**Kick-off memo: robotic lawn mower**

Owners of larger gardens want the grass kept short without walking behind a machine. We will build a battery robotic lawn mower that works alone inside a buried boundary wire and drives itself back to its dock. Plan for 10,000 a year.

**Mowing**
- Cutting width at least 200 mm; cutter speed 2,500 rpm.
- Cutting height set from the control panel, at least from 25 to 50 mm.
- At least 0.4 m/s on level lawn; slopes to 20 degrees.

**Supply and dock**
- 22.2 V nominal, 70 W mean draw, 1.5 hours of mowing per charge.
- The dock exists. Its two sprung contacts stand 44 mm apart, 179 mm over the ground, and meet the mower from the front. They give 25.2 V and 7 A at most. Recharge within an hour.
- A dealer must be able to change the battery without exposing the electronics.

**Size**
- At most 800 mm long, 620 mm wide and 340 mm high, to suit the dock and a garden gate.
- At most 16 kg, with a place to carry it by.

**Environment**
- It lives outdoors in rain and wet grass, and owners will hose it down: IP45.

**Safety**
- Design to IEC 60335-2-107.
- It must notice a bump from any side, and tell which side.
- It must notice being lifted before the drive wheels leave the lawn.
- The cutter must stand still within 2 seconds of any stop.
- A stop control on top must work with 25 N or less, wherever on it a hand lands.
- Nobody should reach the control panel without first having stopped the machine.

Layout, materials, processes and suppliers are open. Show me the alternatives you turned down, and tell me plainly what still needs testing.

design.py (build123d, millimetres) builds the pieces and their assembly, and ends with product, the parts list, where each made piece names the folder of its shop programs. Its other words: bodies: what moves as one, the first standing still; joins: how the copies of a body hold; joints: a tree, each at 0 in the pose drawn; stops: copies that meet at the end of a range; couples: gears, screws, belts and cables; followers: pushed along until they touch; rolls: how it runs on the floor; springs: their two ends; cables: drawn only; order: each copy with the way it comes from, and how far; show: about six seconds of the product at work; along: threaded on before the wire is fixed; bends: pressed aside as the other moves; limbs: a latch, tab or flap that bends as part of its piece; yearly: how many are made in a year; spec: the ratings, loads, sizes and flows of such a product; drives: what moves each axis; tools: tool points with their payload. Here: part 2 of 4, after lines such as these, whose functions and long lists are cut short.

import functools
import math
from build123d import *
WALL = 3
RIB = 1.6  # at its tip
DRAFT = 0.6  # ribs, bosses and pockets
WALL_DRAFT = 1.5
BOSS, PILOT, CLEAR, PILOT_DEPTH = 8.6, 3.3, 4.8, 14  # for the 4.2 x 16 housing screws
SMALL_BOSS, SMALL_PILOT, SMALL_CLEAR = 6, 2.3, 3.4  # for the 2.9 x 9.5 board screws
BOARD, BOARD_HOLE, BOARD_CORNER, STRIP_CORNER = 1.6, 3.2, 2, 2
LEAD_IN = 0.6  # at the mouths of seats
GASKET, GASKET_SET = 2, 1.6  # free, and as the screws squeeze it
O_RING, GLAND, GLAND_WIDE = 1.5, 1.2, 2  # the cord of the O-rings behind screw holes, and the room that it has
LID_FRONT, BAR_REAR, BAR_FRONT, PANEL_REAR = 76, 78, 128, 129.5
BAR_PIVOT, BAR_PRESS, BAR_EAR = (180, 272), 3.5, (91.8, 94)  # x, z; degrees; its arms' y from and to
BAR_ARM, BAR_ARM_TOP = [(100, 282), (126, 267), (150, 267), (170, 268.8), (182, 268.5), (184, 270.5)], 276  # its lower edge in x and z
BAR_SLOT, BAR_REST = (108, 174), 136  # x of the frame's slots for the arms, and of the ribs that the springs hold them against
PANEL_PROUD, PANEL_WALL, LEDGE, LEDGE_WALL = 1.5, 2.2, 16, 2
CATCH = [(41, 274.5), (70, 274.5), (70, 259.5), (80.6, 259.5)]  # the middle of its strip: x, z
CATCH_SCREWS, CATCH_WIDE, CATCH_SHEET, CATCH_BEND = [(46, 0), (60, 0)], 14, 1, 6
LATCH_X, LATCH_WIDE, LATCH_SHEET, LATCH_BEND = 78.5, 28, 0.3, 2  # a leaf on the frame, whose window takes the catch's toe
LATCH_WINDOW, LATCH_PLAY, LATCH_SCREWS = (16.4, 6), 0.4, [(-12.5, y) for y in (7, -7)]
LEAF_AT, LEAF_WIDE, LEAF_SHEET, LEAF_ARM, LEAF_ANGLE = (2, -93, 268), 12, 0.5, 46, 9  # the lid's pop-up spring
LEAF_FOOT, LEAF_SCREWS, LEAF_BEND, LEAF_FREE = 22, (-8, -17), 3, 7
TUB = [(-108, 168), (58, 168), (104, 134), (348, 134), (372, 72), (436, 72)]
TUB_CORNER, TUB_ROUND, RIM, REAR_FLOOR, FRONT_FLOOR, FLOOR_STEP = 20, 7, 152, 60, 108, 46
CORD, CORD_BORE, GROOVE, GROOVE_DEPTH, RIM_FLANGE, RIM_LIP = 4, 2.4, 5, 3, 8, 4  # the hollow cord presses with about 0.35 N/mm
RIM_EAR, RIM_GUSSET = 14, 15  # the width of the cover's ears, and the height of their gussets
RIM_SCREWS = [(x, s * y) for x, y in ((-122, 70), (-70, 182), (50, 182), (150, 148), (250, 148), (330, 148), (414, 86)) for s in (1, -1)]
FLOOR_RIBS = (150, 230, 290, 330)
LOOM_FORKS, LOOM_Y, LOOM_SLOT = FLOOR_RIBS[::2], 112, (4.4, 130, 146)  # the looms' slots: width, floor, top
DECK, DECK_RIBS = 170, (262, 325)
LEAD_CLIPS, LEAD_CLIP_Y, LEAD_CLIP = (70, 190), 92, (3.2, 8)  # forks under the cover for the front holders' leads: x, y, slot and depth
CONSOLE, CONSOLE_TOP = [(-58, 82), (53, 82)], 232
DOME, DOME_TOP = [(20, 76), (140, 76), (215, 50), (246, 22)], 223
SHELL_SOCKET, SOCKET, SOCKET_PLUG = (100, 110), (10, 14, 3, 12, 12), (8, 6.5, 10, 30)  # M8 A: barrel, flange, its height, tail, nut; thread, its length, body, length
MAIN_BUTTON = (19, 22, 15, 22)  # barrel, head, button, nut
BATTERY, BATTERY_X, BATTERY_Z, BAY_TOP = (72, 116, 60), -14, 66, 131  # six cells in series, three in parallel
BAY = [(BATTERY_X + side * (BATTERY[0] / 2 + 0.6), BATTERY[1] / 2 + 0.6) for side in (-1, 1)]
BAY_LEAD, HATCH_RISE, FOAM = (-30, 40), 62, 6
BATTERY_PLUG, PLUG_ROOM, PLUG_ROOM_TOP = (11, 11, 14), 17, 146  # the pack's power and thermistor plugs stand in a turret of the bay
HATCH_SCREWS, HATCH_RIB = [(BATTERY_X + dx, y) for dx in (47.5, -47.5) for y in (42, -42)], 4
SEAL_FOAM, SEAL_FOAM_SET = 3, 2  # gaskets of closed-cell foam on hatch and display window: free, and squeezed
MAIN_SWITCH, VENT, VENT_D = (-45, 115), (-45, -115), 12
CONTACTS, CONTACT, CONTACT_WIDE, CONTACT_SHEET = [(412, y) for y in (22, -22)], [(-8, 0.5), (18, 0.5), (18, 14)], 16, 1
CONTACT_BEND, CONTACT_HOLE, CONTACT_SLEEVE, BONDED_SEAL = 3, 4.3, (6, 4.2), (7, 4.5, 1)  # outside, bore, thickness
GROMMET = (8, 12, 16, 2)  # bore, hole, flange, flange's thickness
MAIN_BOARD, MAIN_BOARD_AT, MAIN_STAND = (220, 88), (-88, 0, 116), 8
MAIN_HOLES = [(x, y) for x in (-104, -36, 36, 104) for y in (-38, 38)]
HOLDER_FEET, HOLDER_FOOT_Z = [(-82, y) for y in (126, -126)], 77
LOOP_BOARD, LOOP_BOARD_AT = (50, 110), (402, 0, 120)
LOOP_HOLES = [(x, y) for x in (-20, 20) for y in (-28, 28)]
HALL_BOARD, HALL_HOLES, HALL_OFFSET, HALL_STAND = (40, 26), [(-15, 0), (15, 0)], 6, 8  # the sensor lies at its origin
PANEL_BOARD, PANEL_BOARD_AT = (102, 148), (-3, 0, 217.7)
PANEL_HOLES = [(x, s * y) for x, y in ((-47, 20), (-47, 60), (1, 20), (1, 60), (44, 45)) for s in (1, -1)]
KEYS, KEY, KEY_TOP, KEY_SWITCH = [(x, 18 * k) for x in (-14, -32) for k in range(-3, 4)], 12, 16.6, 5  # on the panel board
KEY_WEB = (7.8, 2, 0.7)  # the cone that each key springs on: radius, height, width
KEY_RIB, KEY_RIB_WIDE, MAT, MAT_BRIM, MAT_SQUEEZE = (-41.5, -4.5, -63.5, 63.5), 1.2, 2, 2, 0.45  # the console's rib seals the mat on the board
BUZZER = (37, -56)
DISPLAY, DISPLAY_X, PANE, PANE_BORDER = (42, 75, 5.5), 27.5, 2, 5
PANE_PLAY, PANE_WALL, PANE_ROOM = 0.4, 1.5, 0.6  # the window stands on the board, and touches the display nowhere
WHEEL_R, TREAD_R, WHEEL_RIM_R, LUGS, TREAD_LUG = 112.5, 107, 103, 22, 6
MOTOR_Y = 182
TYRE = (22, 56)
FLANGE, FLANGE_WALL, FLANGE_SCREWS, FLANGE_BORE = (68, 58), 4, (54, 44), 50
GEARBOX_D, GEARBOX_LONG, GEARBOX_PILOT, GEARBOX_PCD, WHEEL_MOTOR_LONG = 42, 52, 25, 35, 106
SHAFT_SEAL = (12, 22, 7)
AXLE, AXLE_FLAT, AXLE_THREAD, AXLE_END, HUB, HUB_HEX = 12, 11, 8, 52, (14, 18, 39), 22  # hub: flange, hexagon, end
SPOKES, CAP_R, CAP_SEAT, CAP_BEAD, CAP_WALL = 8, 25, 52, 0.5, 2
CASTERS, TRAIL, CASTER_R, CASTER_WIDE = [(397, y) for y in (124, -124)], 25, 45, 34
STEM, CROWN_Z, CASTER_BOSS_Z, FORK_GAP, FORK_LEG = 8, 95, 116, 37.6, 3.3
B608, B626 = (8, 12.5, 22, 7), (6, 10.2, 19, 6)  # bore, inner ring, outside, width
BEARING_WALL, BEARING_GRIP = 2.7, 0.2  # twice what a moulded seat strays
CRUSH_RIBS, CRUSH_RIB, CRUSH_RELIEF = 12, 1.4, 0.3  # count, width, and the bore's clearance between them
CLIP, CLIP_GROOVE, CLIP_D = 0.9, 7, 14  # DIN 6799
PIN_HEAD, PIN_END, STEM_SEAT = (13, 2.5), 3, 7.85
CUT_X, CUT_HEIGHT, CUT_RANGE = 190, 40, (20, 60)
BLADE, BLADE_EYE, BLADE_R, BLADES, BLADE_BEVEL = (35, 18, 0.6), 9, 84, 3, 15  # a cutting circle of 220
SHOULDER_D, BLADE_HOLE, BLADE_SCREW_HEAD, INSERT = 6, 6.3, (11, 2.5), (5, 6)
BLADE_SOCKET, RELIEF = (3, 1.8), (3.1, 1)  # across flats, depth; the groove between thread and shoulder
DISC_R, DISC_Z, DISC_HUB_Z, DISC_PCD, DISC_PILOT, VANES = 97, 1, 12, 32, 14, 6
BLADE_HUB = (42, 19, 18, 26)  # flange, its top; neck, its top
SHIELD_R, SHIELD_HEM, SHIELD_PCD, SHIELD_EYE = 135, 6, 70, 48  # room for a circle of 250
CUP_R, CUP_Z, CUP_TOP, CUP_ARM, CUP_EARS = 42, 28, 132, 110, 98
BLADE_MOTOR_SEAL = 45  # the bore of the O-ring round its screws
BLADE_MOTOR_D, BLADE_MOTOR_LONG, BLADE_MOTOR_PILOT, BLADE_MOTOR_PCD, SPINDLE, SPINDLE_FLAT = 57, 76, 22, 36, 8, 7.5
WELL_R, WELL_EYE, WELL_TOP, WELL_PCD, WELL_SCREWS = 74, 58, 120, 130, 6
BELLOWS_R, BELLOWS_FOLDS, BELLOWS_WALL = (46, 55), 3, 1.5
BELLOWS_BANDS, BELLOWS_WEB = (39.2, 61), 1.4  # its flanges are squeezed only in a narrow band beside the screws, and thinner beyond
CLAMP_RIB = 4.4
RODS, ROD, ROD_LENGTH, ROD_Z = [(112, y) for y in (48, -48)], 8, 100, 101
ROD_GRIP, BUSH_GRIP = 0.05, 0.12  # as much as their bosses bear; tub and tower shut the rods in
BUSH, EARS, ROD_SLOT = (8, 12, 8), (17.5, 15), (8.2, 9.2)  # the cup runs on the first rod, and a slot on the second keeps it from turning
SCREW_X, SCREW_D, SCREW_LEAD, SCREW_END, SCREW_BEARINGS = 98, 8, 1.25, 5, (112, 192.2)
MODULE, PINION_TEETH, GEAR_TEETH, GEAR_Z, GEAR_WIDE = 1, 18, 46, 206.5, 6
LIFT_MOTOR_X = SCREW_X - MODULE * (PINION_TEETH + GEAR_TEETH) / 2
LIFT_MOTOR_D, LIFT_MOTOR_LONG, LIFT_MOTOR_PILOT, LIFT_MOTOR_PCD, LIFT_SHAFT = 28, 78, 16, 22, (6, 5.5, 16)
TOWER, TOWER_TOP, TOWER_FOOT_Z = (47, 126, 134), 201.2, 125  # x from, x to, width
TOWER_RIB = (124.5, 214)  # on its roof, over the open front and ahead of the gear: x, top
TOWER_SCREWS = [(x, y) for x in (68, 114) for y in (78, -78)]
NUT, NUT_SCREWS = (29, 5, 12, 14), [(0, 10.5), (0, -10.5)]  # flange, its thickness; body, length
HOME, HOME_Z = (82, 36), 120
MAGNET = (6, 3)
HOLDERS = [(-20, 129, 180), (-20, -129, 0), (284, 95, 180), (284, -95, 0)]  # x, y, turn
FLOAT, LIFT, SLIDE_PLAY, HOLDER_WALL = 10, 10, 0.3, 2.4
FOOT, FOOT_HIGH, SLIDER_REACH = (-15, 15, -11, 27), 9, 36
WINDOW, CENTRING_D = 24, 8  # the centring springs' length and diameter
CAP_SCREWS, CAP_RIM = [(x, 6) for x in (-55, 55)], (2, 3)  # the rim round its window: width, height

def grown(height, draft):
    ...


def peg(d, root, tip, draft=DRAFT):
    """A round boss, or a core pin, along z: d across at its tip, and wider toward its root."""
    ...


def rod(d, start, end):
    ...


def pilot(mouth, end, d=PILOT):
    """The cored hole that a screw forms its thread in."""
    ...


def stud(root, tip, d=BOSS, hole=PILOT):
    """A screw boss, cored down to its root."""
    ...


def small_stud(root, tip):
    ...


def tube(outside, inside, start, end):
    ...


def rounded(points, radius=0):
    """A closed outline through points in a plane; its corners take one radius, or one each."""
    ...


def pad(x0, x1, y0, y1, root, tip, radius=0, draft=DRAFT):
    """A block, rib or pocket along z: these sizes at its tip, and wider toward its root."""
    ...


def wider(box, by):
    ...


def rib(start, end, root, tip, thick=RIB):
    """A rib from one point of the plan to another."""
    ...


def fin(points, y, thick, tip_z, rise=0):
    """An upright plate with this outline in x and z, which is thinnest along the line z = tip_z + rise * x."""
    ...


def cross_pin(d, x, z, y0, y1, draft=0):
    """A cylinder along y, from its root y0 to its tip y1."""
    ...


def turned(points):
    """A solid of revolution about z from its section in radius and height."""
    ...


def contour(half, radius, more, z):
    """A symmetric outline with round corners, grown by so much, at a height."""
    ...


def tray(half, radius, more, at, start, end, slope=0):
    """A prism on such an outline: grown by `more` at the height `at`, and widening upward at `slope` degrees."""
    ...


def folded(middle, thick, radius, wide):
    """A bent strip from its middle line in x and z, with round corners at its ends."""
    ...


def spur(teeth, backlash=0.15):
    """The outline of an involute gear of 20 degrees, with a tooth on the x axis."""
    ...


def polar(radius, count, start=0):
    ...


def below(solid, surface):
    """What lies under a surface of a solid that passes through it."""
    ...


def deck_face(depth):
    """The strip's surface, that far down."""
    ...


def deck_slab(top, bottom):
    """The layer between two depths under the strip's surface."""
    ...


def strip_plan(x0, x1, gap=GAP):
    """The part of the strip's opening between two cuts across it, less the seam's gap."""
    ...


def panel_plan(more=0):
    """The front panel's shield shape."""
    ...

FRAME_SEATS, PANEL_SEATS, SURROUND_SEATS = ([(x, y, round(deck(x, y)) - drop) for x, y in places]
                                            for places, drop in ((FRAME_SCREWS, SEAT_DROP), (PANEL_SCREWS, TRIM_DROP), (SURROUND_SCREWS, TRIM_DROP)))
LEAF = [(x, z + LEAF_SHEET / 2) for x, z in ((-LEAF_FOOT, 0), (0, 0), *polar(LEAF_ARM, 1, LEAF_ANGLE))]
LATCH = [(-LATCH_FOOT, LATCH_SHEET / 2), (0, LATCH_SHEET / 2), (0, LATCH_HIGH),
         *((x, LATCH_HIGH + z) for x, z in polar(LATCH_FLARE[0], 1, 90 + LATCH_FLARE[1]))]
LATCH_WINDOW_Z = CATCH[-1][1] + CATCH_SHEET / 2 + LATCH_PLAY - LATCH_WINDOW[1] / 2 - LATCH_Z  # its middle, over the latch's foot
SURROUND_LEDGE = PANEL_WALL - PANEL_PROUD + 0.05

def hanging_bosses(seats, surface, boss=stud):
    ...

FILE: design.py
@functools.cache
def make_surround():
    middle = deck_face(SURROUND_LEDGE + LEDGE_WALL / 2)
    with BuildPart() as surround:
        add(deck_slab(-PANEL_PROUD, SURROUND_LEDGE + LEDGE_WALL) & strip_plan(PANEL_REAR, 360))
        add([deck_slab(-PANEL_PROUD - 1, SURROUND_LEDGE) & panel_plan(0.3), panel_plan(-LEDGE)], mode=Mode.SUBTRACT)
        add(hanging_bosses(SURROUND_SEATS, middle, small_stud))
        add([below(rib((BAR_REST, side * (BAR_EAR[0] - 3)), (BAR_REST, side * (BAR_EAR[1] + 2)), 295, BAR_ARM_TOP), middle) for side in (1, -1)])
    return surround.part


@functools.cache
def make_lid_latch():
    with BuildPart() as latch:
        add(folded(LATCH, LATCH_SHEET, LATCH_BEND, LATCH_WIDE))
        with Locations(*LATCH_SCREWS):
            Hole(SMALL_CLEAR / 2)
        with BuildSketch(Plane.YZ):
            with Locations((0, LATCH_WINDOW_Z)):
                RectangleRounded(*LATCH_WINDOW, STRIP_CORNER / 2)
        extrude(amount=LATCH_SHEET, both=True, mode=Mode.SUBTRACT)
    return latch.part


@functools.cache
def make_lid_catch():
    with BuildPart() as catch:
        add(folded(CATCH, CATCH_SHEET, CATCH_BEND, CATCH_WIDE))
        with Locations(*[(*spot, CATCH[0][1] + 1) for spot in CATCH_SCREWS]):
            Hole(SMALL_CLEAR / 2, 2)
    return catch.part


@functools.cache
def make_lid_spring():
    with BuildPart() as leaf:
        add(folded(LEAF, LEAF_SHEET, LEAF_BEND, LEAF_WIDE))
        with Locations(*[(x, 0) for x in LEAF_SCREWS]):
            Hole(SMALL_CLEAR / 2)
    return leaf.part


# ================================================================ Chassis
FLANGE_HOLES = [(sx * FLANGE_SCREWS[0] / 2, sy * FLANGE_SCREWS[1] / 2) for sx in (1, -1) for sy in (1, -1)]
WELL_HOLES = [(CUT_X + x, y) for x, y in polar(WELL_PCD / 2, WELL_SCREWS, 30)]
CEILING = CONSOLE_TOP - WALL - PANEL_BOARD_AT[2]  # the console's underside, over the panel board's
HOLDER_PLACES = [Location((x, y, DECK), (0, 0, turn)) for x, y, turn in HOLDERS]
AXLE_PLACES = [Location((0, side * MOTOR_Y, WHEEL_R), (-side * 90, 0, 0)) for side in (1, -1)]


def shifted(points, by):
    return [(x + by[0], y + by[1]) for x, y in points]


def at_holders(points):
    return [tuple((place * Pos(point)).position)[:2] for place in HOLDER_PLACES for point in points]


def nearest_wall(point, more):
    """The point of the tub's outline, grown by so much, that is nearest."""
    return tuple(contour(TUB, TUB_CORNER, more, 0).closest_points(Vector(point))[0])[:2]


@functools.cache
def tub_hull(less):
    """The tub's outside, or with its wall taken off, the room inside it."""
    with BuildPart() as hull:
        add(tray(TUB, TUB_CORNER, -less, RIM, REAR_FLOOR + less, RIM, WALL_DRAFT))
        add(pad(FLOOR_STEP - less, 500, -200, 200, 0, FRONT_FLOOR + less, draft=WALL_DRAFT), mode=Mode.SUBTRACT)
        step = [edge for edge in hull.edges() if abs(edge.center().Z - FRONT_FLOOR - less) < 0.01 and abs(edge.center().Y) < 1 and edge.center().X < FLOOR_STEP + 1]
        fillet(step, TUB_ROUND - WALL + less)
        floors = [face for face in hull.faces() if face.normal_at().Z < -0.01 and (face.normal_at().Z < -0.1 or abs(face.center().Y) < 1 and 0 < face.center().X < FLOOR_STEP + 1)]
        rims = [edge for face in floors for edge in face.edges()]
        fillet([edge for edge in rims if rims.count(edge) == 1 or abs(edge.center().Z - REAR_FLOOR - less) < 0.01], TUB_ROUND - less)
    return hull.part.solid()


def seat(d, floor, mouth):
    """A bore with a lead-in at its mouth."""
    way = math.copysign(LEAD_IN, mouth - floor)
    return turned([(0, floor), (d / 2, floor), (d / 2, mouth - way), (d / 2 + LEAD_IN * 0.6, mouth), (0, mouth)])


def bearing_seat(bearing, floor, mouth):
    """A drafted bore with crush ribs, which take up the scatter of a moulding without cracking it."""
    d, pitch = bearing[2], 360 / CRUSH_RIBS
    half = math.degrees(CRUSH_RIB / d)
    star = [(*polar(r, 1, k * pitch + side * half)[0], floor) for k in range(CRUSH_RIBS) for r, side in ((d / 4, -1), (d, -1), (d, 1), (d / 4, 1))]
    ribs = Solid.extrude(Face(rounded(star)), (0, 0, mouth - floor))
    return seat(d - BEARING_GRIP, floor, mouth) + (peg(d + CRUSH_RELIEF, mouth, floor) - ribs)


@functools.cache
def make_tub():
    rear, front, channel = REAR_FLOOR + WALL, FRONT_FLOOR + WALL, RIM - GROOVE_DEPTH - WALL
    pad_root = TUB[0][1] - MOTOR_Y - 6
    with BuildPart() as tub:
        add(tub_hull(0))
        # The channel round its rim, with an ear and a gusset at each screw
        add(tray(TUB, TUB_CORNER, RIM_FLANGE, RIM, channel, RIM, 1))
        for spot in RIM_SCREWS:
            add([peg(BOSS, RIM, RIM - 17).moved(Pos(spot)), rib(nearest_wall(spot, -2), spot, RIM, RIM - 15, 2.4)])
        # A pad for each gearmotor's flange
        with Locations(*AXLE_PLACES):
            add(peg(FLANGE_BORE + 7.4, pad_root, -GASKET_SET))
            add([peg(BOSS, pad_root, 0).moved(Pos(spot)) for spot in FLANGE_HOLES])
            add([rib((x * 0.77, y * 0.77), (x, y), pad_root, -GASKET_SET - 1) for x, y in FLANGE_HOLES])
        # The casters' ribbed bosses stand outside the seal
        for x, y in CASTERS:
            side = math.copysign(1, y)
            roots = [nearest_wall(spot, -2) for spot in ((x - 50, y + side * 2), (x - 30, y - side * 36), (x + 2, y - side * 50))]
            add(Solid.extrude(Face(rounded([(*spot, RIM) for spot in (*roots, (x + 9, y), (x, y + side * 11))])), (0, 0, -WALL)))
            add([rib(root, (x, y), RIM - 1, CASTER_BOSS_Z + 6, 2.4) for root in roots])
            add(peg(B608[2] + 2 * BEARING_WALL, RIM, CASTER_BOSS_Z).moved(Pos(x, y)))
        add(tub_hull(WALL), mode=Mode.SUBTRACT)
        add(tray(TUB, TUB_CORNER, GROOVE, RIM - GROOVE_DEPTH, RIM - GROOVE_DEPTH, RIM) - tray(TUB, TUB_CORNER, 0, RIM, channel, RIM),
            mode=Mode.SUBTRACT)
        with Locations(*RIM_SCREWS):
            add(pilot(RIM, RIM - PILOT_DEPTH), mode=Mode.SUBTRACT)
        with Locations(*AXLE_PLACES):
            add([peg(FLANGE_BORE, 0, pad_root - 2), *(pilot(0, -PILOT_DEPTH + 1).moved(Pos(spot)) for spot in FLANGE_HOLES)], mode=Mode.SUBTRACT)
        with Locations(*CASTERS):
            add([bearing_seat(B608, CASTER_BOSS_Z + B608[3], CASTER_BOSS_Z), bearing_seat(B608, RIM - B608[3], RIM),
                 peg(B608[2] - 2.8, RIM, CASTER_BOSS_Z)], mode=Mode.SUBTRACT)
        # The battery's bay opens downward
        add(tray(BAY, 3, WALL, BAY_TOP, REAR_FLOOR + 1, BAY_TOP + WALL, -1))
        add(tray(BAY, 3, 0, BAY_TOP, REAR_FLOOR, BAY_TOP, -1), mode=Mode.SUBTRACT)
        add([rib((BAY[0][0] - 1, y), (BAY[1][0] + 1, y), BAY_TOP + 1, BATTERY_Z + BATTERY[2]) for y in (-52, -22, 22, 52)])
        with Locations(BAY_LEAD):
            add(peg(PLUG_ROOM + 5.4, BAY_TOP + 1, PLUG_ROOM_TOP + WALL, 1))
            add(peg(PLUG_ROOM, BAY_TOP, PLUG_ROOM_TOP, 1), mode=Mode.SUBTRACT)
        with Locations(*HATCH_SCREWS):
            add(peg(BOSS, rear - 1, REAR_FLOOR + 16))
            add(pilot(REAR_FLOOR, REAR_FLOOR + 13), mode=Mode.SUBTRACT)
        # The raised well that the cutting unit hangs through
        with Locations((CUT_X, 0)):
            add(peg(2 * WELL_R, front - 1, WELL_TOP, WALL_DRAFT))
            add([peg(2 * (WELL_R - WALL), FRONT_FLOOR, WELL_TOP - WALL, WALL_DRAFT), rod(2 * WELL_EYE, FRONT_FLOOR, WELL_TOP)], mode=Mode.SUBTRACT)
        with Locations(*WELL_HOLES):
            add(peg(BOSS, WELL_TOP - 1, WELL_TOP - 16))
            add(pilot(WELL_TOP, WELL_TOP - 13), mode=Mode.SUBTRACT)
        # Seats for the height drive; the rods' bosses end the cup's way down
        with Locations(*RODS):
            add([peg(ROD + 6, front - 1, CUT_RANGE[0] + CUP_EARS), peg(ROD + 6, front - 1, ROD_Z - WALL)])
            add(seat(ROD - ROD_GRIP, ROD_Z, CUT_RANGE[0] + CUP_EARS), mode=Mode.SUBTRACT)
        with Locations((SCREW_X, 0)):
            add(peg(B626[2] + 2 * BEARING_WALL, front - 1,
                    SCREW_BEARINGS[0] + B626[3]) - [bearing_seat(B626, SCREW_BEARINGS[0], SCREW_BEARINGS[0] + B626[3]),
                                                    rod(B626[2] - 3, front - 1, RIM)])
        for spots, boss in ((TOWER_SCREWS, stud(front - 1, TOWER_FOOT_Z)), (HOLDER_FEET, stud(rear - 1, HOLDER_FOOT_Z)),
                            (shifted(LOOP_HOLES, LOOP_BOARD_AT), small_stud(front - 1, LOOP_BOARD_AT[2])),
                            (shifted(HALL_HOLES, HOME), small_stud(front - 1, HOME_Z))):
            with Locations(*spots):
                add(boss)
        # Ribs across the front floor
        for x in FLOOR_RIBS:
            inner, outer = max((WELL_R - 1) ** 2 - (x - CUT_X) ** 2, 0) ** 0.5, TUB[2][1] - WALL + 0.5
            add([rib((x, y0), (x, y1), front - 1, front + 7) for y0, y1 in ([(inner, outer), (-inner, -outer)] if inner else [(-outer, outer)])])
        # Forks that carry the looms along the walls
        wide, floor, top = LOOM_SLOT
        for x in LOOM_FORKS:
            for side in (1, -1):
                add(rib((x, side * (LOOM_Y - 8)), (x, side * (TUB[2][1] - WALL + 0.4)), front - 1, top)
                    - pad(x - WALL, x + WALL, side * LOOM_Y - wide / 2, side * LOOM_Y + wide / 2, top, floor))
        for spot, d, z in ((MAIN_SWITCH, MAIN_BUTTON[0] + 0.2, REAR_FLOOR), (VENT, VENT_D, REAR_FLOOR), (BAY_LEAD, GROMMET[1], PLUG_ROOM_TOP)):
            add(rod(d, z, z + WALL).moved(Pos(spot)), mode=Mode.SUBTRACT)
    return tub.part


def on_panel(points):
    return shifted(points, PANEL_BOARD_AT)


@functools.cache
def make_chassis_cover():
    outside = -WALL - 0.4  # its wall runs on into the tub as a lip
    window = (PANEL_BOARD_AT[0] + DISPLAY_X, DISPLAY[0] / 2 - PANE_BORDER / 2, DISPLAY[1] / 2 - PANE_BORDER / 2)

    def storeys(less):
        return [tray(TUB, TUB_CORNER, outside - less, RIM, RIM, DECK - less, -WALL_DRAFT),
                tray(TUB, TUB_CORNER, outside - less, RIM, RIM - RIM_LIP, RIM, -WALL_DRAFT if less else WALL_DRAFT)]

    def domes(less):
        blocks = [tray(outline, 8, -less, top, DECK - WALL - less, top - less, -WALL_DRAFT)
                  for outline, top in ((CONSOLE, CONSOLE_TOP), (DOME, DOME_TOP))]
        return [block.fillet(WALL + 1 - less, block.faces().sort_by(Axis.Z)[-1].edges()) for block in blocks]

    with BuildPart() as cover:
        add(storeys(0) + domes(0))
        add(tray(TUB, TUB_CORNER, RIM_FLANGE, RIM, RIM, RIM + WALL, -1))
        # Each screw's ear is tied to the wall by two gussets
        for spot in RIM_SCREWS:
            way = Vector(spot) - Vector(nearest_wall(spot, outside - WALL))
            gusset = [(0, RIM + 1), (-0.1, RIM + WALL + 1), (-way.length, RIM + RIM_GUSSET), (-way.length, RIM + 1)]
            with Locations(Location(spot, math.degrees(math.atan2(way.Y, way.X)))):
                add([pad(-way.length, RIM_EAR / 2 - 1, -RIM_EAR / 2, RIM_EAR / 2, RIM, RIM + WALL, 5),
                     *(fin(gusset, side * (RIM_EAR / 2 - 1.2), RIB, RIM + RIM_GUSSET) for side in (1, -1))])
        add(storeys(WALL) + domes(WALL), mode=Mode.SUBTRACT)
        with Locations(*RIM_SCREWS):
            add(rod(CLEAR, RIM, RIM + WALL), mode=Mode.SUBTRACT)
        # Keys, the buzzer's vent and the display window; a closed rib round the keys bites into their mat
        with BuildSketch(Plane.XY.offset(CONSOLE_TOP)):
            with Locations(*on_panel(KEYS)):
                Circle(KEY / 2 + 0.4)
            with Locations(*on_panel([BUZZER])):
                Circle(VENT_D / 2)
            with Locations((window[0], 0)):
                RectangleRounded(2 * window[1] + 0.6, 2 * window[2] + 0.6, 3.3)
        extrude(amount=-WALL, mode=Mode.SUBTRACT)
        with Locations(PANEL_BOARD_AT):
            add(pad(*wider(KEY_RIB, KEY_RIB_WIDE / 2), CEILING + 1, BOARD + MAT - MAT_SQUEEZE, 4 + KEY_RIB_WIDE)
                - pad(*wider(KEY_RIB, -KEY_RIB_WIDE / 2), BOARD + MAT - MAT_SQUEEZE, CEILING + 1, 4, -DRAFT))
        with Locations(*on_panel(PANEL_HOLES)):
            add(small_stud(CONSOLE_TOP - WALL + 1, PANEL_BOARD_AT[2] + BOARD))
        # Bosses for the holders' caps, and under them for the Hall boards
        with Locations(*at_holders(CAP_SCREWS)):
            add([peg(BOSS, DECK - 1, DECK + SLIDER_TOP + SLIDE_PLAY), peg(BOSS, DECK - 1, DECK - 6)])
            add(pilot(DECK + SLIDER_TOP + SLIDE_PLAY, DECK + SLIDER_TOP + SLIDE_PLAY - PILOT_DEPTH), mode=Mode.SUBTRACT)
        with Locations(*at_holders(HALL_HOLES)):
            add(small_stud(DECK - WALL + 1, DECK - WALL - HALL_STAND))
        with Locations(*[(x, 0) for x in DECK_RIBS]):
            add(rib((0, -70), (0, 70), DECK - WALL + 1, DECK - WALL - 8))
        slot, deep = LEAD_CLIP
        with Locations(*[(x, side * LEAD_CLIP_Y) for x in LEAD_CLIPS for side in (1, -1)]):
            add([rib((0, side * slot / 2), (0, side * (slot / 2 + 4)), DECK - WALL + 1, DECK - WALL - deep) for side in (1, -1)])
        with Locations(SHELL_SOCKET):
            add(rod(SOCKET[0] + 0.2, DECK, DECK - WALL), mode=Mode.SUBTRACT)
        # The charging contacts lie between ribs that keep them from turning
        with Locations(*CONTACTS):
            add([rod(CONTACT_SLEEVE[0] + 0.2, DECK, DECK - WALL), rod(CONTACT_SLEEVE[0] + 2 * GLAND_WIDE, DECK, DECK - GLAND)], mode=Mode.SUBTRACT)
            add([rib((-6, side * (CONTACT_WIDE / 2 + 1.1)), (12, side * (CONTACT_WIDE / 2 + 1.1)), DECK - 1, DECK + 3) for side in (1, -1)])
    return cover.part


@functools.cache
def make_rim_seal():
    path = contour(TUB, TUB_CORNER, GROOVE / 2, 0)
    with BuildPart() as seal:
        with BuildSketch(Plane(path @ 0, z_dir=path % 0)):
            Circle(CORD / 2)
            Circle(CORD_BORE / 2, mode=Mode.SUBTRACT)
        sweep(path=path)
    return seal.part


HATCH_REACH = HATCH_SCREWS[0][0] - BATTERY_X + 8
HATCH = [(BATTERY_X + side * HATCH_REACH, BATTERY[1] / 2 + 10) for side in (-1, 1)]
HATCH_Z = REAR_FLOOR - SEAL_FOAM_SET
HATCH_GASKET = [(BATTERY[0] + more, BATTERY[1] + more, radius) for more, radius in ((14, 9.5), (4, 4.5))]  # outside and inside
BATTERY_PAD = (40, 70, 5)


@functools.cache
def make_battery_hatch():
    with BuildPart() as hatch:
        add(tray(HATCH, 8, 0, HATCH_Z, HATCH_Z - WALL - HATCH_RIB, HATCH_Z, 1))
        add(tray(HATCH, 8, -2.6, HATCH_Z, HATCH_Z - WALL - HATCH_RIB, HATCH_Z - WALL, -1), mode=Mode.SUBTRACT)
        add(tray(BAY, 3, 0.6, HATCH_Z, HATCH_Z - 1, HATCH_RISE, -3))  # the raised middle that locates it and carries the pad
        add(tray(BAY, 3, 0.6 - 2.4, HATCH_Z, HATCH_Z - WALL, HATCH_RISE - WALL, -3), mode=Mode.SUBTRACT)
        # Ribs keep it flat against gasket and pad
        for y in (-50, -34, -12, 12, 34, 50):
            add([rib((BATTERY_X - reach, y), (BATTERY_X + reach, y), root, HATCH_Z - WALL - HATCH_RIB)
                 for reach, root in ((HATCH_REACH - 1.5, HATCH_Z - WALL + 1), (BATTERY[0] / 2 - 1, HATCH_RISE - WALL + 1))])
        with Locations(*HATCH_SCREWS):
            add(peg(BOSS - 1, HATCH_Z - 1, REAR_FLOOR))
            add(rod(CLEAR, HATCH_Z - WALL, REAR_FLOOR), mode=Mode.SUBTRACT)
    return hatch.part


def foam_frame(outside, inside):
    with BuildPart() as gasket:
        with BuildSketch():
            RectangleRounded(*outside)
            RectangleRounded(*inside, mode=Mode.SUBTRACT)
        extrude(amount=SEAL_FOAM)
    return gasket.part


@functools.cache
def make_hatch_gasket():
    return foam_frame(*HATCH_GASKET)


@functools.cache
def make_battery_pad():
    with BuildPart() as foam:
        with BuildSketch():
            RectangleRounded(*BATTERY_PAD)
        extrude(amount=FOAM)
    return foam.part


@functools.cache
def make_charging_contact():
    with BuildPart() as contact:
        add(folded(CONTACT, CONTACT_SHEET, CONTACT_BEND, CONTACT_WIDE))
        Hole(CONTACT_HOLE / 2)
    return contact.part

@functools.cache
def make_board_holder():
    """Built on the main board's own axes: the board's underside lies at z = 0."""
    (long, high), back = MAIN_BOARD, -MAIN_STAND - WALL
    reach, foot = HOLDER_FEET[0][1], HOLDER_FOOT_Z - MAIN_BOARD_AT[2]
    slot, lean = HOLDER_FEET[0][0] - MAIN_BOARD_AT[0], grown(6, DRAFT)
    with BuildPart() as holder:
        add(pad(-long / 2 - 3.4, long / 2 + 3.4, -high / 2 - 3.4, high / 2 + 3.4, back, BOARD, 4))
        for side in (1, -1):
            x0, x1 = sorted((side * (long / 2 + 1), side * (reach + 8)))
            add([pad(x0, x1, foot, foot + 22, back, back + WALL), pad(x0, x1, foot + lean, foot + WALL - lean, back, slot + 6)])
            add(pad(*sorted((side * (reach + 5.6), side * (reach + 7.6))), foot + 1, foot + 12, back + 1, slot + 4))  # a gusset on each foot
            add([rod(CLEAR, 0, 12).moved(Location((side * reach, foot - 4, slot), (-90, 0, 0))),
                 pad(side * reach - CLEAR / 2, side * reach + CLEAR / 2, foot - 1, foot + 5, slot + 8, slot)], mode=Mode.SUBTRACT)
        add(pad(-long / 2 - 0.8, long / 2 + 0.8, -high / 2 - 0.8, high / 2 + 0.8, BOARD, -MAIN_STAND, 1.5), mode=Mode.SUBTRACT)
        with Locations(*MAIN_HOLES):
            add(small_stud(-MAIN_STAND - 1, 0))
    return holder.part


# ================================================================ Control panel, built on the panel board's axes
PANE_FLANGE = CEILING - SEAL_FOAM_SET
PANE_GASKET = [(DISPLAY[0] + more, DISPLAY[1] + more, radius) for more, radius in ((2 * (PANE_PLAY + PANE_WALL), 2), (0.6 - PANE_BORDER, 3.3))]


@functools.cache
def make_keypad():
    """One closed skin, which lies flat on the board; each key stands on a thin cone over its switch."""
    (r, high, web), top = KEY_WEB, BOARD + MAT
    with BuildPart() as keypad:
        add(pad(*wider(KEY_RIB, MAT_BRIM), BOARD, top, 4 + MAT_BRIM, 0))
        with Locations(*KEYS):
            add(turned([(0, top), (r, top), (KEY / 2 + 0.1, top + high), (KEY / 2, KEY_TOP), (0, KEY_TOP)]))
            add(turned([(0, BOARD), (r - web, BOARD), (r - web, top - 0.2), (KEY / 2 - web, top + high - 0.2), (KEY / 2 - 1.2, top + high),
                        (KEY / 2 - 1.5, KEY_TOP - MAT), (0, KEY_TOP - MAT)]), mode=Mode.SUBTRACT)
            add(peg(4, KEY_TOP - 1, BOARD + KEY_SWITCH + 0.2, 2))
    return keypad.part


@functools.cache
def make_display_pane():
    (long, wide, thick), top = DISPLAY, CEILING + WALL

    def layer(more, root, tip, radius):
        return pad(-long / 2 - more, long / 2 + more, -wide / 2 - more, wide / 2 + more, root, tip, radius, 1)

    with BuildPart() as pane:
        add([layer(PANE_PLAY + PANE_WALL, BOARD, PANE_FLANGE, 2), layer(-PANE_BORDER / 2, PANE_FLANGE - 1, top, 3)])
        add([layer(PANE_PLAY, BOARD, BOARD + thick + PANE_ROOM, 0.5), layer(-PANE_BORDER / 2 - PANE, BOARD + thick, top - PANE, 1)], mode=Mode.SUBTRACT)
    return pane.part


@functools.cache
def make_window_gasket():
    return foam_frame(*PANE_GASKET)


# ================================================================ Drive wheels, built along the axle
def d_shaft(d, flat, start, end):
    """A shaft, or its bore, with a flat on the +x side."""
    return rod(d, start, end) - pad(flat - d / 2, d, -d, d, start, end, draft=0)


def hexagon(across, root, tip, draft=0):
    return Solid.make_loft([rounded([(x, y, z) for x, y in polar((across + 2 * more) / math.sqrt(3), 6)])
                            for z, more in ((root, grown(tip - root, draft)), (tip, 0))], ruled=True)


@functools.cache
def make_motor_flange():
    seal_top = FLANGE_WALL + SHAFT_SEAL[2]
    with BuildPart() as flange:
        with BuildSketch():
            RectangleRounded(*FLANGE, 7)
        extrude(amount=FLANGE_WALL, taper=1)
        add(peg(FLANGE_BORE - 0.4, 0, -8) - peg(GEARBOX_D + 2 * GLAND, -8, 0))  # its spigot in the tub, which squeezes an O-ring on the gearbox
        add(peg(SHAFT_SEAL[1] + 4.4, FLANGE_WALL, seal_top))
        add([seat(GEARBOX_PILOT + 0.1, 2.2, 0), rod(SHAFT_SEAL[1] - 5, 0, FLANGE_WALL), seat(SHAFT_SEAL[1] - BEARING_GRIP, FLANGE_WALL, seal_top)],
            mode=Mode.SUBTRACT)
        with Locations(*FLANGE_HOLES):
            Hole(CLEAR / 2)
        with PolarLocations(GEARBOX_PCD / 2, 4):
            Hole(2.2)
    return flange.part


@functools.cache
def make_flange_gasket():
    with BuildPart() as gasket:
        with BuildSketch():
            Circle(FLANGE[1] / 2)
            Circle(FLANGE_BORE / 2, mode=Mode.SUBTRACT)
        extrude(amount=GASKET)
    return gasket.part


@functools.cache
def make_wheel_hub():
    with BuildPart() as hub:
        with BuildSketch(Plane.XY.offset(HUB[0])):
            Circle(HUB_HEX / 2 + 5)
        extrude(amount=HUB[1] - HUB[0])
        with BuildSketch(Plane.XY.offset(HUB[1])):
            RegularPolygon(HUB_HEX / 2, 6, major_radius=False)
        extrude(amount=HUB[2] - HUB[1])
        add(d_shaft(AXLE + 0.1, AXLE_FLAT + 0.1, HUB[0], HUB[2]), mode=Mode.SUBTRACT)
    return hub.part


@functools.cache
def make_drive_wheel():
    (inner, outer), web, middle = TYRE, HUB[2] - WALL, sum(TYRE) / 2
    bead = CAP_SEAT - 4
    with BuildPart() as wheel:
        with BuildSketch(Plane.XZ):
            Polygon((0, HUB[1]), (HUB_HEX / 2 + 3.9, HUB[1]), (HUB_HEX / 2 + 4.2, web), (WHEEL_RIM_R - 4, web), (WHEEL_RIM_R - 3.6, inner),
                    (WHEEL_RIM_R - 0.3, inner), (WHEEL_RIM_R, middle),
                    (WHEEL_RIM_R - 0.3, outer), (WHEEL_RIM_R - 3.6, outer), (WHEEL_RIM_R - 4, HUB[2]), (CAP_R + 2.4, HUB[2]), (CAP_R + 2.1, CAP_SEAT),
                    (CAP_R + 0.2, CAP_SEAT),
                    (CAP_R - CAP_BEAD, bead + 1), (CAP_R - CAP_BEAD, bead), (CAP_R, bead - 1), (CAP_R - 0.1, HUB[2]), (0, HUB[2]), align=None)
        revolve(axis=Axis.Z)
        with PolarLocations(0, SPOKES):
            add([rib((HUB_HEX / 2 + 3, 0), (WHEEL_RIM_R - 2, 0), web + 1, inner + 1, 2.2),
                 rib((CAP_R + 1, 0), (WHEEL_RIM_R - 2, 0), web + 1, CAP_SEAT - 2, 2.2)])
        add(hexagon(HUB_HEX + 0.05, HUB[1], HUB[2], DRAFT), mode=Mode.SUBTRACT)
    return wheel.part


@functools.cache
def make_tyre():
    (inner, outer), middle = TYRE, sum(TYRE) / 2
    with BuildPart() as tyre:
        with BuildSketch(Plane.XZ):
            Polygon((WHEEL_RIM_R - 0.3, inner), (TREAD_R - 0.4, inner), (TREAD_R, middle), (TREAD_R - 0.4, outer), (WHEEL_RIM_R - 0.3, outer),
                    (WHEEL_RIM_R, middle), align=None)
        revolve(axis=Axis.Z)
        for end, start in ((inner, 90), (outer, 90 + 180 / LUGS)):  # two rows of lugs, staggered
            with PolarLocations(0, LUGS, start):
                add(Solid.make_loft([rounded([(TREAD_R - 2, -w, z), (r, -w, z), (r, w, z), (TREAD_R - 2, w, z)], (0, w - 0.5, w - 0.5, 0))
                                     for z, r, w in ((middle, WHEEL_R, TREAD_LUG / 2), (end, WHEEL_R - 0.2, TREAD_LUG / 2 - 0.2))], ruled=True))
    return tyre.part


@functools.cache
def make_wheel_cap():
    top, bead, r = CAP_SEAT + 4, CAP_SEAT - 4, CAP_R - CAP_BEAD - 0.1
    with BuildPart() as cap:
        with BuildSketch(Plane.XZ):
            Polygon((0, top), (CAP_R - 2, top), (CAP_R + 3, CAP_SEAT + 1.5), (CAP_R + 3, CAP_SEAT), (r, CAP_SEAT), (r, bead),
                    (CAP_R - 0.1, bead - 1.1), (r - 0.4, bead - 4),
                    (r - 1.6, bead - 4), (r - CAP_WALL, top - CAP_WALL), (0, top - CAP_WALL), align=None)
        revolve(axis=Axis.Z)
    return cap.part


# ================================================================ Casters, built about the stem on the floor
FORK_WIDE = FORK_GAP + 2 * FORK_LEG
STEM_GRIP, AXLE_GRIP = RIM - CROWN_Z + 0.1, FORK_WIDE + 0.2


@functools.cache
def make_caster_fork():
    rear, front, top, nose = -TRAIL - 11, 13, CROWN_Z + WALL, 10
    with BuildPart() as fork:
        with BuildSketch(Plane.XZ):
            with BuildLine():
                Polyline((-TRAIL - nose, CASTER_R), (rear, top), (front, top), (front - 0.2, CROWN_Z - 4),
                         (-TRAIL + nose * 0.8, CASTER_R - nose * 0.6))
                ThreePointArc((-TRAIL + nose * 0.8, CASTER_R - nose * 0.6), (-TRAIL, CASTER_R - nose), (-TRAIL - nose, CASTER_R))
            make_face()
        extrude(amount=FORK_WIDE, both=True)
        lean = grown(top - CASTER_R, DRAFT)
        add(pad(-50, 50, -FORK_WIDE / 2 + lean, FORK_WIDE / 2 - lean, top, CASTER_R - (top - CASTER_R)), mode=Mode.INTERSECT)
        lean = grown(CROWN_Z - CASTER_R, DRAFT)
        add(pad(-50, 50, -FORK_GAP / 2 + lean, FORK_GAP / 2 - lean, 0, CROWN_Z), mode=Mode.SUBTRACT)
        add(peg(STEM + 6.4, top - 1, CASTER_BOSS_Z))
        for x, y in ((rear + 4, 16), (rear + 4, -16), (front - 3, 16), (front - 3, -16)):
            reach = math.hypot(x, y)
            add(fin([(0, top - 1), (reach, top - 1), (reach - 0.1, top + 1), (STEM / 2 + 2, CASTER_BOSS_Z - 4), (0, CASTER_BOSS_Z - 4)], 0, 2.2,
                    CASTER_BOSS_Z - 4).moved(Rot(Z=math.degrees(math.atan2(y, x)))))
        add([seat(STEM_SEAT, CASTER_BOSS_Z, CROWN_Z), cross_pin(STEM + 0.15, -TRAIL, CASTER_R, -FORK_WIDE, FORK_WIDE)], mode=Mode.SUBTRACT)
    return fork.part


@functools.cache
def make_caster_wheel():
    half, hub, bore = CASTER_WIDE / 2, B608[2] / 2 + BEARING_WALL, B608[2] / 2
    with BuildPart() as wheel:
        with BuildSketch(Plane.XZ):
            with BuildLine():
                Polyline((CASTER_R - 1.6, half), (CASTER_R - 3.7, half), (CASTER_R - 4, WALL / 2), (hub + 0.3, WALL / 2), (hub, half),
                         (bore - 1, half), (bore - 1.4, 0), (CASTER_R, 0))
                TangentArc((CASTER_R, 0), (CASTER_R - 1.6, half), tangent=(-0.02, 1))
            make_face()
        revolve(axis=Axis.Z)
        with PolarLocations(0, 6):
            add(rib((hub - 1, 0), (CASTER_R - 3, 0), 0, half - 3))
        add(bearing_seat(B608, half - B608[3], half), mode=Mode.SUBTRACT)
        mirror(about=Plane.XY)
    return wheel.part


def pin_outline(grip):
    """A headed pin with a groove for its clip: the head bears at z = 0."""
    r, groove, (head, high) = STEM / 2 - 0.03, CLIP_GROOVE / 2, PIN_HEAD
    end = grip + CLIP + 0.05 + PIN_END
    return [(0, -high), (head / 2 - 0.5, -high), (head / 2, -high + 0.5), (head / 2, 0), (r, 0), (r, grip), (groove, grip),
            (groove, grip + CLIP + 0.05), (r, grip + CLIP + 0.05),
            (r, end - 0.6), (r - 0.6, end), (0, end)]


def revolved(outline):
    with BuildPart() as part:
        with BuildSketch(Plane.XZ):
            Polygon(*outline, align=None)
        revolve(axis=Axis.Z)
    return part.part


@functools.cache
def make_caster_stem():
    return revolved(pin_outline(STEM_GRIP))


@functools.cache
def make_caster_axle():
    return revolved(pin_outline(AXLE_GRIP))


# ================================================================ Cutting unit, built about the spindle on the cutting plane
SHIELD_TOP = CUP_Z - GASKET_SET
SHIELD_HOLES = polar(SHIELD_PCD / 2, 6, 30)
BLADE_PIVOTS = polar(BLADE_R, BLADES, 0)
DISC_SCREWS = polar(DISC_PCD / 2, 3, 60)
SET_SCREW_Z = sum(BLADE_HUB[1::2]) / 2


def on_cup(points):
    return shifted(points, (-CUT_X, 0))


@functools.cache
def make_motor_cup():
    floor, plate = CUP_Z + WALL, CUP_ARM + WALL
    (ear_x, ear_y), (screw, home) = on_cup(RODS)[0], on_cup([(SCREW_X, 0), HOME])
    with BuildPart() as cup:
        add([peg(2 * CUP_R, CUP_ARM, CUP_Z, 1), peg(2 * (CUP_R + grown(CUP_ARM - CUP_Z, 1) - grown(CUP_TOP - CUP_ARM, DRAFT)), CUP_ARM, CUP_TOP)])
        # The arm that reaches back to the guide rods, the lift nut and the home sensor
        with BuildSketch(Plane.XY.offset(CUP_ARM)):
            Polygon((-10, CUP_R - 2), (ear_x, ear_y + 5), (home[0] - 6, home[1] + 6), (home[0] - 6, home[1] - 8), (screw[0] - 12, 14),
                    (screw[0] - 12, -14), (ear_x - 6, -ear_y),
                    (ear_x, -ear_y - 5), (-10, 2 - CUP_R), align=None)
        extrude(amount=WALL)
        for side in (1, -1):
            add([rib(start, (ear_x, side * ear_y), plate - 1, CUP_TOP - 2, 2.4) for start in ((-10, side * (CUP_R - 6)), (-CUP_R + 4, side * 6))])
        add(rib((ear_x + 2, ear_y), (ear_x + 2, -ear_y), plate - 1, CUP_TOP - 2, 2.4))
        add([rib((screw[0] - 7, y), (-CUP_R + 5, y), plate - 1, CUP_TOP - 2, 2.4) for y in (17, -17)])
        for spot, d in zip(on_cup(RODS), EARS):
            with Locations(spot):
                add([peg(d, CUP_ARM, CUP_TOP), peg(d, CUP_ARM, CUP_EARS)])
        with Locations((ear_x, ear_y)):
            add([seat(BUSH[1] - BUSH_GRIP, CUP_TOP - BUSH[2], CUP_TOP), seat(BUSH[1] - BUSH_GRIP, CUP_EARS + BUSH[2], CUP_EARS),
                 peg(ROD + 1.6, CUP_TOP, CUP_EARS, 1)], mode=Mode.SUBTRACT)
        with Locations((ear_x, -ear_y)):
            add(pad(*(side * size / 2 for size in ROD_SLOT for side in (-1, 1)), CUP_TOP, CUP_EARS, ROD / 2 - 0.5), mode=Mode.SUBTRACT)
        add(peg(2 * (CUP_R - WALL), CUP_TOP, floor, 1), mode=Mode.SUBTRACT)
        with Locations(screw):
            add([rod(NUT[2] + 0.2, CUP_ARM, plate), *(rod(4.4, CUP_ARM, plate).moved(Pos(spot)) for spot in NUT_SCREWS)], mode=Mode.SUBTRACT)
        with Locations(home):
            add(peg(MAGNET[0] + 4, CUP_ARM + 1, CUP_ARM - 5) - [rod(MAGNET[0] + 0.15, CUP_ARM - 5, CUP_ARM - 5 + MAGNET[1]),
                                                                rod(MAGNET[0] - 2, CUP_ARM - 5, CUP_ARM + 1)])
        add(tube(BLADE_MOTOR_SEAL + O_RING + GLAND_WIDE, BLADE_MOTOR_SEAL + O_RING - GLAND_WIDE, floor - GLAND, floor), mode=Mode.SUBTRACT)
        with Locations(*SHIELD_HOLES):
            add(peg(BOSS, floor - 1, CUP_Z + 16))
            add(pilot(CUP_Z, CUP_Z + 13), mode=Mode.SUBTRACT)
        add([seat(BLADE_MOTOR_PILOT + 0.1, CUP_Z, floor), *(rod(4.4, CUP_Z, floor).moved(Pos(spot)) for spot in polar(BLADE_MOTOR_PCD / 2, 4))],
            mode=Mode.SUBTRACT)
    return cup.part


def bellows_lines():
    """The inner and the outer line of the bellows' wall, from its foot to its top."""
    low, high, steps = SHIELD_TOP + GASKET - 0.2, WELL_TOP - CUT_HEIGHT - 0.2, 2 * BELLOWS_FOLDS + 1
    inner = [(BELLOWS_R[k % 2], low + (high - low) * k / steps) for k in range(steps)] + [(BELLOWS_R[1] - 1, high)]
    return inner, [(r + BELLOWS_WALL * math.sqrt(2), z) for r, z in inner]


@functools.cache
def make_bellows():
    inner, outer = bellows_lines()
    (_, low), (top_r, high), foot_r, rim = inner[0], inner[-1], SHIELD_EYE / 2 + 2, WELL_R - 2
    foot_band, top_band = BELLOWS_BANDS
    with BuildPart() as bellows:
        with BuildSketch(Plane.XZ):
            Polygon((foot_r, low - BELLOWS_WEB), (foot_band - 0.3, low - BELLOWS_WEB), (foot_band, low - GASKET), (outer[0][0], low - GASKET), *outer,
                    (rim, high), (rim, high + BELLOWS_WEB),
                    (top_band + 0.3, high + BELLOWS_WEB), (top_band, high + GASKET), (top_r, high + GASKET), *reversed(inner), (foot_r, low),
                    align=None)
        revolve(axis=Axis.Z)
        for spots, z in ((SHIELD_HOLES, low - GASKET), (on_cup(WELL_HOLES), high)):
            with Locations(*spots):
                add(rod(CLEAR + 2.6, z, z + GASKET), mode=Mode.SUBTRACT)
    return bellows.part


@functools.cache
def make_clamp_ring():
    """Built on the well's top."""
    inner, outer, floor, top = WELL_EYE - 2, WELL_R - 1, GASKET_SET + WALL, GASKET_SET + WALL + CLAMP_RIB
    with BuildPart() as clamp:
        with BuildSketch(Plane.XZ):  # a channel, which stays flat between its screws
            Polygon((inner, GASKET_SET), (outer, GASKET_SET), (outer - 0.1, top), (outer - 2.1, top), (outer - 2.2, floor), (inner + 2.2, floor),
                    (inner + 2.1, top), (inner + 0.1, top), align=None)
        revolve(axis=Axis.Z)
        with Locations(*on_cup(WELL_HOLES)):
            add(rod(CLEAR + 2.4, 0, GASKET_SET))  # collars that set the squeeze
            Hole(CLEAR / 2)
    return clamp.part


@functools.cache
def make_blade_shield():
    low, hem = SHIELD_TOP - WALL, SHIELD_HEM
    with BuildPart() as shield:
        with BuildSketch(Plane.XZ):
            Polygon((SHIELD_EYE / 2, low), (CUP_R - 1.1, low), (CUP_R - 1, low - CLAMP_RIB), (CUP_R + 1, low - CLAMP_RIB), (CUP_R + 1.1, low),
                    (SHIELD_R - 8, low), (SHIELD_R - 3, low - 5), (SHIELD_R - 2.6, hem), (SHIELD_R, hem), (SHIELD_R - 0.2, low - 3.6),
                    (SHIELD_R - 6.8, SHIELD_TOP),
                    (SHIELD_EYE / 2, SHIELD_TOP), align=None)
        revolve(axis=Axis.Z)
        with PolarLocations(0, 12):
            add(rib((WELL_EYE + 4, 0), (SHIELD_R - 9, 0), SHIELD_TOP - 1, SHIELD_TOP + 5))
        with Locations(*SHIELD_HOLES):
            add(rod(CLEAR + 2.4, SHIELD_TOP, CUP_Z))
            Hole(CLEAR / 2)
    return shield.part


BLADE_HUB_OUTLINE = [(2.25, DISC_HUB_Z - WALL), (DISC_PILOT / 2 - 0.55, DISC_HUB_Z - WALL), (DISC_PILOT / 2 - 0.05, DISC_HUB_Z - WALL + 0.5),
                     (DISC_PILOT / 2 - 0.05, DISC_HUB_Z),
                     (BLADE_HUB[0] / 2, DISC_HUB_Z), (BLADE_HUB[0] / 2, BLADE_HUB[1]), (BLADE_HUB[2] / 2, BLADE_HUB[1]),
                     (BLADE_HUB[2] / 2, BLADE_HUB[3]),
                     (SPINDLE / 2 + 0.5, BLADE_HUB[3]), (SPINDLE / 2 + 0.01, BLADE_HUB[3] - 0.5), (SPINDLE / 2 + 0.01, DISC_HUB_Z),
                     (2.25, DISC_HUB_Z)]


@functools.cache
def make_blade_hub():
    with BuildPart() as hub:
        add(revolved(BLADE_HUB_OUTLINE))
        with Locations(*DISC_SCREWS):
            Hole(2)
        with Locations(Plane.YZ.offset(BLADE_HUB[2] / 2).shift_origin((BLADE_HUB[2] / 2, 0, SET_SCREW_Z))):
            Hole(2, BLADE_HUB[2] / 2)
    return hub.part


@functools.cache
def make_blade_disc():
    boss, flat = BLADE_HUB[0] / 2 + 5, BLADE_R - 30
    with BuildPart() as disc:
        with BuildSketch(Plane.XZ):
            Polygon((DISC_PILOT / 2, DISC_HUB_Z - WALL), (boss - 0.5, DISC_HUB_Z - WALL), (flat - 0.5, DISC_Z), (DISC_R, DISC_Z),
                    (DISC_R - 0.2, DISC_Z + 7), (DISC_R - 2.4, DISC_Z + 7),
                    (DISC_R - 2.8, DISC_Z + WALL), (flat, DISC_Z + WALL), (boss, DISC_HUB_Z), (DISC_PILOT / 2, DISC_HUB_Z), align=None)
        revolve(axis=Axis.Z)
        with PolarLocations(0, VANES, 30):  # vanes that lift the grass
            add(fin([(boss + 1, DISC_HUB_Z - 2), (flat, DISC_Z + 1.5), (DISC_R - 1.5, DISC_Z + 1.5), (DISC_R - 1.6, DISC_Z + 6.5),
                     (flat + 14, DISC_HUB_Z + 4), (boss + 3, DISC_HUB_Z + 4)], 0, 2, DISC_HUB_Z + 4))
        with Locations(*BLADE_PIVOTS):
            add(peg(INSERT[0] + 6, DISC_Z + 1, DISC_Z + INSERT[1] + 4))
            add(rod(INSERT[0], DISC_Z, DISC_Z + INSERT[1] + 1.5), mode=Mode.SUBTRACT)
        with Locations(*DISC_SCREWS):
            Hole(2.2)
    return disc.part


@functools.cache
def make_blade():
    long, wide, thick = BLADE
    with BuildPart() as blade:
        with BuildSketch():
            with Locations((long / 2 - BLADE_EYE, 0)):
                RectangleRounded(long, wide, 1)
            Circle(BLADE_HOLE / 2, mode=Mode.SUBTRACT)
        extrude(amount=thick)
        with BuildSketch(Plane.YZ):  # both long edges are ground
            for side in (1, -1):
                Polygon((side * wide / 2, 0), (side * wide / 2, thick), (side * (wide / 2 - thick / math.tan(math.radians(BLADE_BEVEL))), thick),
                        align=None)
        extrude(amount=long, both=True, mode=Mode.SUBTRACT)
    return blade.part


def blade_screw_outline(shank):
    (head, high), tip = BLADE_SCREW_HEAD, DISC_Z + INSERT[1]
    return [(0, -high), (head / 2 - 1.5, -high), (head / 2, -1), (head / 2, 0), (SHOULDER_D / 2, 0), (SHOULDER_D / 2, DISC_Z), (shank / 2, DISC_Z),
            (shank / 2, tip - 0.4), (1.6, tip), (0, tip)]


@functools.cache
def make_blade_screw():
    with BuildPart() as screw:
        add(revolved(blade_screw_outline(4)))
        add(tube(5, RELIEF[0], DISC_Z, DISC_Z + RELIEF[1]), mode=Mode.SUBTRACT)
        with BuildSketch(Plane.XY.offset(-BLADE_SCREW_HEAD[1])):
            RegularPolygon(BLADE_SOCKET[0] / 2, 6, major_radius=False)
        extrude(amount=BLADE_SOCKET[1], mode=Mode.SUBTRACT)
    return screw.part


# ================================================================ Height drive
LIFT_MOTOR_Z = TOWER_TOP - WALL
LIFT_MOTOR_HOLES = [(LIFT_MOTOR_X + x, y) for x, y in polar(LIFT_MOTOR_PCD / 2, 4, 45)]
SCREW_TOP = GEAR_Z + GEAR_WIDE
GEAR_HUB_Z = TOWER_TOP + 1.3
THREAD = (SCREW_BEARINGS[0] + B626[3], SCREW_BEARINGS[1] - 0.2)


def tower_block():
    x0, x1, wide = TOWER
    return pad(x0, x1 + 20, -wide / 2, wide / 2, TOWER_FOOT_Z, TOWER_TOP, 6, 1) & pad(0, x1, -wide, wide, TOWER_FOOT_Z, TOWER_TOP, draft=3)


@functools.cache
def make_guide_tower():
    x0, x1, wide = TOWER
    with BuildPart() as tower:
        add(tower_block())
        with BuildSketch(Plane.XY.offset(TOWER_FOOT_Z)):
            with Locations(((TOWER_SCREWS[0][0] + TOWER_SCREWS[-1][0]) / 2, 0)):
                RectangleRounded(TOWER_SCREWS[-1][0] - TOWER_SCREWS[0][0] + 14, 2 * TOWER_SCREWS[0][1] + 14, 6)
            with Locations(*TOWER_SCREWS):
                Circle(CLEAR / 2, mode=Mode.SUBTRACT)
        extrude(amount=WALL)
        for side in (1, -1):
            for x in (TOWER_SCREWS[0][0] + 12, TOWER_SCREWS[-1][0] - 12):
                add(fin([(wide / 2 - 1, TOWER_FOOT_Z + 1), (wide / 2 + 16, TOWER_FOOT_Z + 1), (wide / 2 + 15.9, TOWER_FOOT_Z + 4),
                         (wide / 2 - 1, TOWER_FOOT_Z + 50)], 0, RIB, TOWER_FOOT_Z + 50)
                    .moved(Location((x, 0, 0), (0, 0, 90 * side))))
        add(pad(x0 + WALL, x1 + 30, WALL - wide / 2, wide / 2 - WALL, TOWER_FOOT_Z, LIFT_MOTOR_Z, 3, 1), mode=Mode.SUBTRACT)  # open toward the cup
        add(rib((SCREW_X, WALL / 2 - wide / 2), (SCREW_X, wide / 2 - WALL / 2), LIFT_MOTOR_Z + 1, SCREW_BEARINGS[1], 2.4))
        add(rib((TOWER_RIB[0], WALL / 2 - wide / 2), (TOWER_RIB[0], wide / 2 - WALL / 2), TOWER_TOP - 1, TOWER_RIB[1], 2))
        with Locations(*RODS):  # the rods' seats end the cup's way up
            add([peg(ROD + 6, LIFT_MOTOR_Z + 1, CUT_RANGE[1] + CUP_TOP), peg(ROD + 6, LIFT_MOTOR_Z + 1, TOWER_TOP + WALL)])
        with Locations(RODS[0]):
            add(seat(ROD + 0.08, ROD_Z + ROD_LENGTH + 0.5, CUT_RANGE[1] + CUP_TOP), mode=Mode.SUBTRACT)
        with Locations(RODS[1]):
            add(pad(-ROD / 2 - 0.03, ROD / 2 + 0.03, -ROD_SLOT[1] / 2, ROD_SLOT[1] / 2, CUT_RANGE[1] + CUP_TOP, ROD_Z + ROD_LENGTH + 0.5,
                    ROD / 2 - 0.5), mode=Mode.SUBTRACT)
        with Locations((SCREW_X, 0)):
            add(peg(B626[2] + 2 * BEARING_WALL, LIFT_MOTOR_Z + 1, SCREW_BEARINGS[1]))
            add([bearing_seat(B626, LIFT_MOTOR_Z, SCREW_BEARINGS[1]), rod(B626[2] - 4, LIFT_MOTOR_Z, TOWER_TOP)], mode=Mode.SUBTRACT)
        add([seat(LIFT_MOTOR_PILOT + 0.1, TOWER_TOP, LIFT_MOTOR_Z).moved(Pos(LIFT_MOTOR_X, 0)),
             *(rod(3.3, LIFT_MOTOR_Z, TOWER_TOP).moved(Pos(spot)) for spot in LIFT_MOTOR_HOLES)], mode=Mode.SUBTRACT)
    return tower.part


JOURNAL = B626[0] - 0.01
LEAD_SCREW_OUTLINE = [(0, SCREW_BEARINGS[0]), (JOURNAL / 2 - 0.4, SCREW_BEARINGS[0]), (JOURNAL / 2, SCREW_BEARINGS[0] + 0.4),
                      (JOURNAL / 2, THREAD[0]), (SCREW_D / 2 - 0.4, THREAD[0]),
                      (SCREW_D / 2, THREAD[0] + 0.4), (SCREW_D / 2, THREAD[1] - 0.4), (SCREW_D / 2 - 0.4, THREAD[1]), (JOURNAL / 2, THREAD[1]),
                      (JOURNAL / 2, GEAR_HUB_Z - 0.4),
                      (JOURNAL / 2 - 0.2, GEAR_HUB_Z), (SCREW_END / 2, GEAR_HUB_Z), (SCREW_END / 2, SCREW_TOP - 0.4),
                      (SCREW_END / 2 - 0.4, SCREW_TOP), (0, SCREW_TOP)]
LIFT_NUT_OUTLINE = [(SCREW_D / 2, -NUT[1]), (NUT[0] / 2, -NUT[1]), (NUT[0] / 2, 0), (NUT[2] / 2, 0), (NUT[2] / 2, NUT[3] - NUT[1] - 0.5),
                    (NUT[2] / 2 - 0.5, NUT[3] - NUT[1]), (SCREW_D / 2, NUT[3] - NUT[1])]


@functools.cache
def make_lead_screw():
    return revolved(LEAD_SCREW_OUTLINE)


@functools.cache
def make_lift_nut():
    with BuildPart() as nut:
        add(revolved(LIFT_NUT_OUTLINE))
        with Locations(*NUT_SCREWS):
            Hole(2)
    return nut.part


@functools.cache
def make_lift_gear():
    """Built on the underside of its teeth."""
    with BuildPart() as gear:
        extrude(spur(GEAR_TEETH), GEAR_WIDE, dir=(0, 0, 1))
        add(peg(MODULE * GEAR_TEETH - 8, GEAR_WIDE, 2.5, 2), mode=Mode.SUBTRACT)
        add([peg(SCREW_END + 6, 1, GEAR_WIDE), peg(SCREW_END + 6, 1, GEAR_HUB_Z - GEAR_Z)])
        Hole((SCREW_END - 0.08) / 2)
    return gear.part


@functools.cache
def make_lift_pinion():
    with BuildPart() as pinion:
        extrude(spur(PINION_TEETH), GEAR_WIDE, dir=(0, 0, 1))
        add(d_shaft(LIFT_SHAFT[0] + 0.06, LIFT_SHAFT[1] + 0.06, 0, GEAR_WIDE), mode=Mode.SUBTRACT)
    return pinion.part


# ================================================================ Shell holders, built about the post on the chassis cover
# The post is screwed fast to the shell. The sleeve slides across in the slider, and the slider along in the cap; each spring lies half in both.
HALF_POCKET = CENTRING_D / 2 + SLIDE_PLAY / 2
SLIDER_ROOM = (FOOT[0] - SLIDE_PLAY, FOOT[1] + SLIDE_PLAY, FOOT[2] - FLOAT, FOOT[3] + FLOAT)
SLIDER = (-SLIDER_REACH, SLIDER_REACH, SLIDER_ROOM[2] - HOLDER_WALL - CENTRING_D / 2, SLIDER_ROOM[3] + HOLDER_WALL)
SLIDER_TOP = FOOT_HIGH + SLIDE_PLAY + HOLDER_WALL
CAP_ROOM = (SLIDER[0] - FLOAT, SLIDER[1] + FLOAT, SLIDER[2] - SLIDE_PLAY, SLIDER[3] + SLIDE_PLAY)
X_SPRING_AT, Y_SPRING_AT = (0, SLIDER[2] - SLIDE_PLAY / 2, FOOT_HIGH / 2), (FOOT[1] + SLIDE_PLAY / 2, (FOOT[2] + FOOT[3]) / 2, FOOT_HIGH / 2)
X_WINDOW, Y_WINDOW = ((x - dx, x + dx, y - dy, y + dy)
                      for (x, y, _), dx, dy in ((X_SPRING_AT, WINDOW / 2, HALF_POCKET), (Y_SPRING_AT, HALF_POCKET, WINDOW / 2)))


def spring_pocket(window, top):
    """Open below, with a lead-in for the squeezed spring."""
    return [pad(*window, 0, top), pad(*window, 0, LEAD_IN + 0.2, draft=45)]
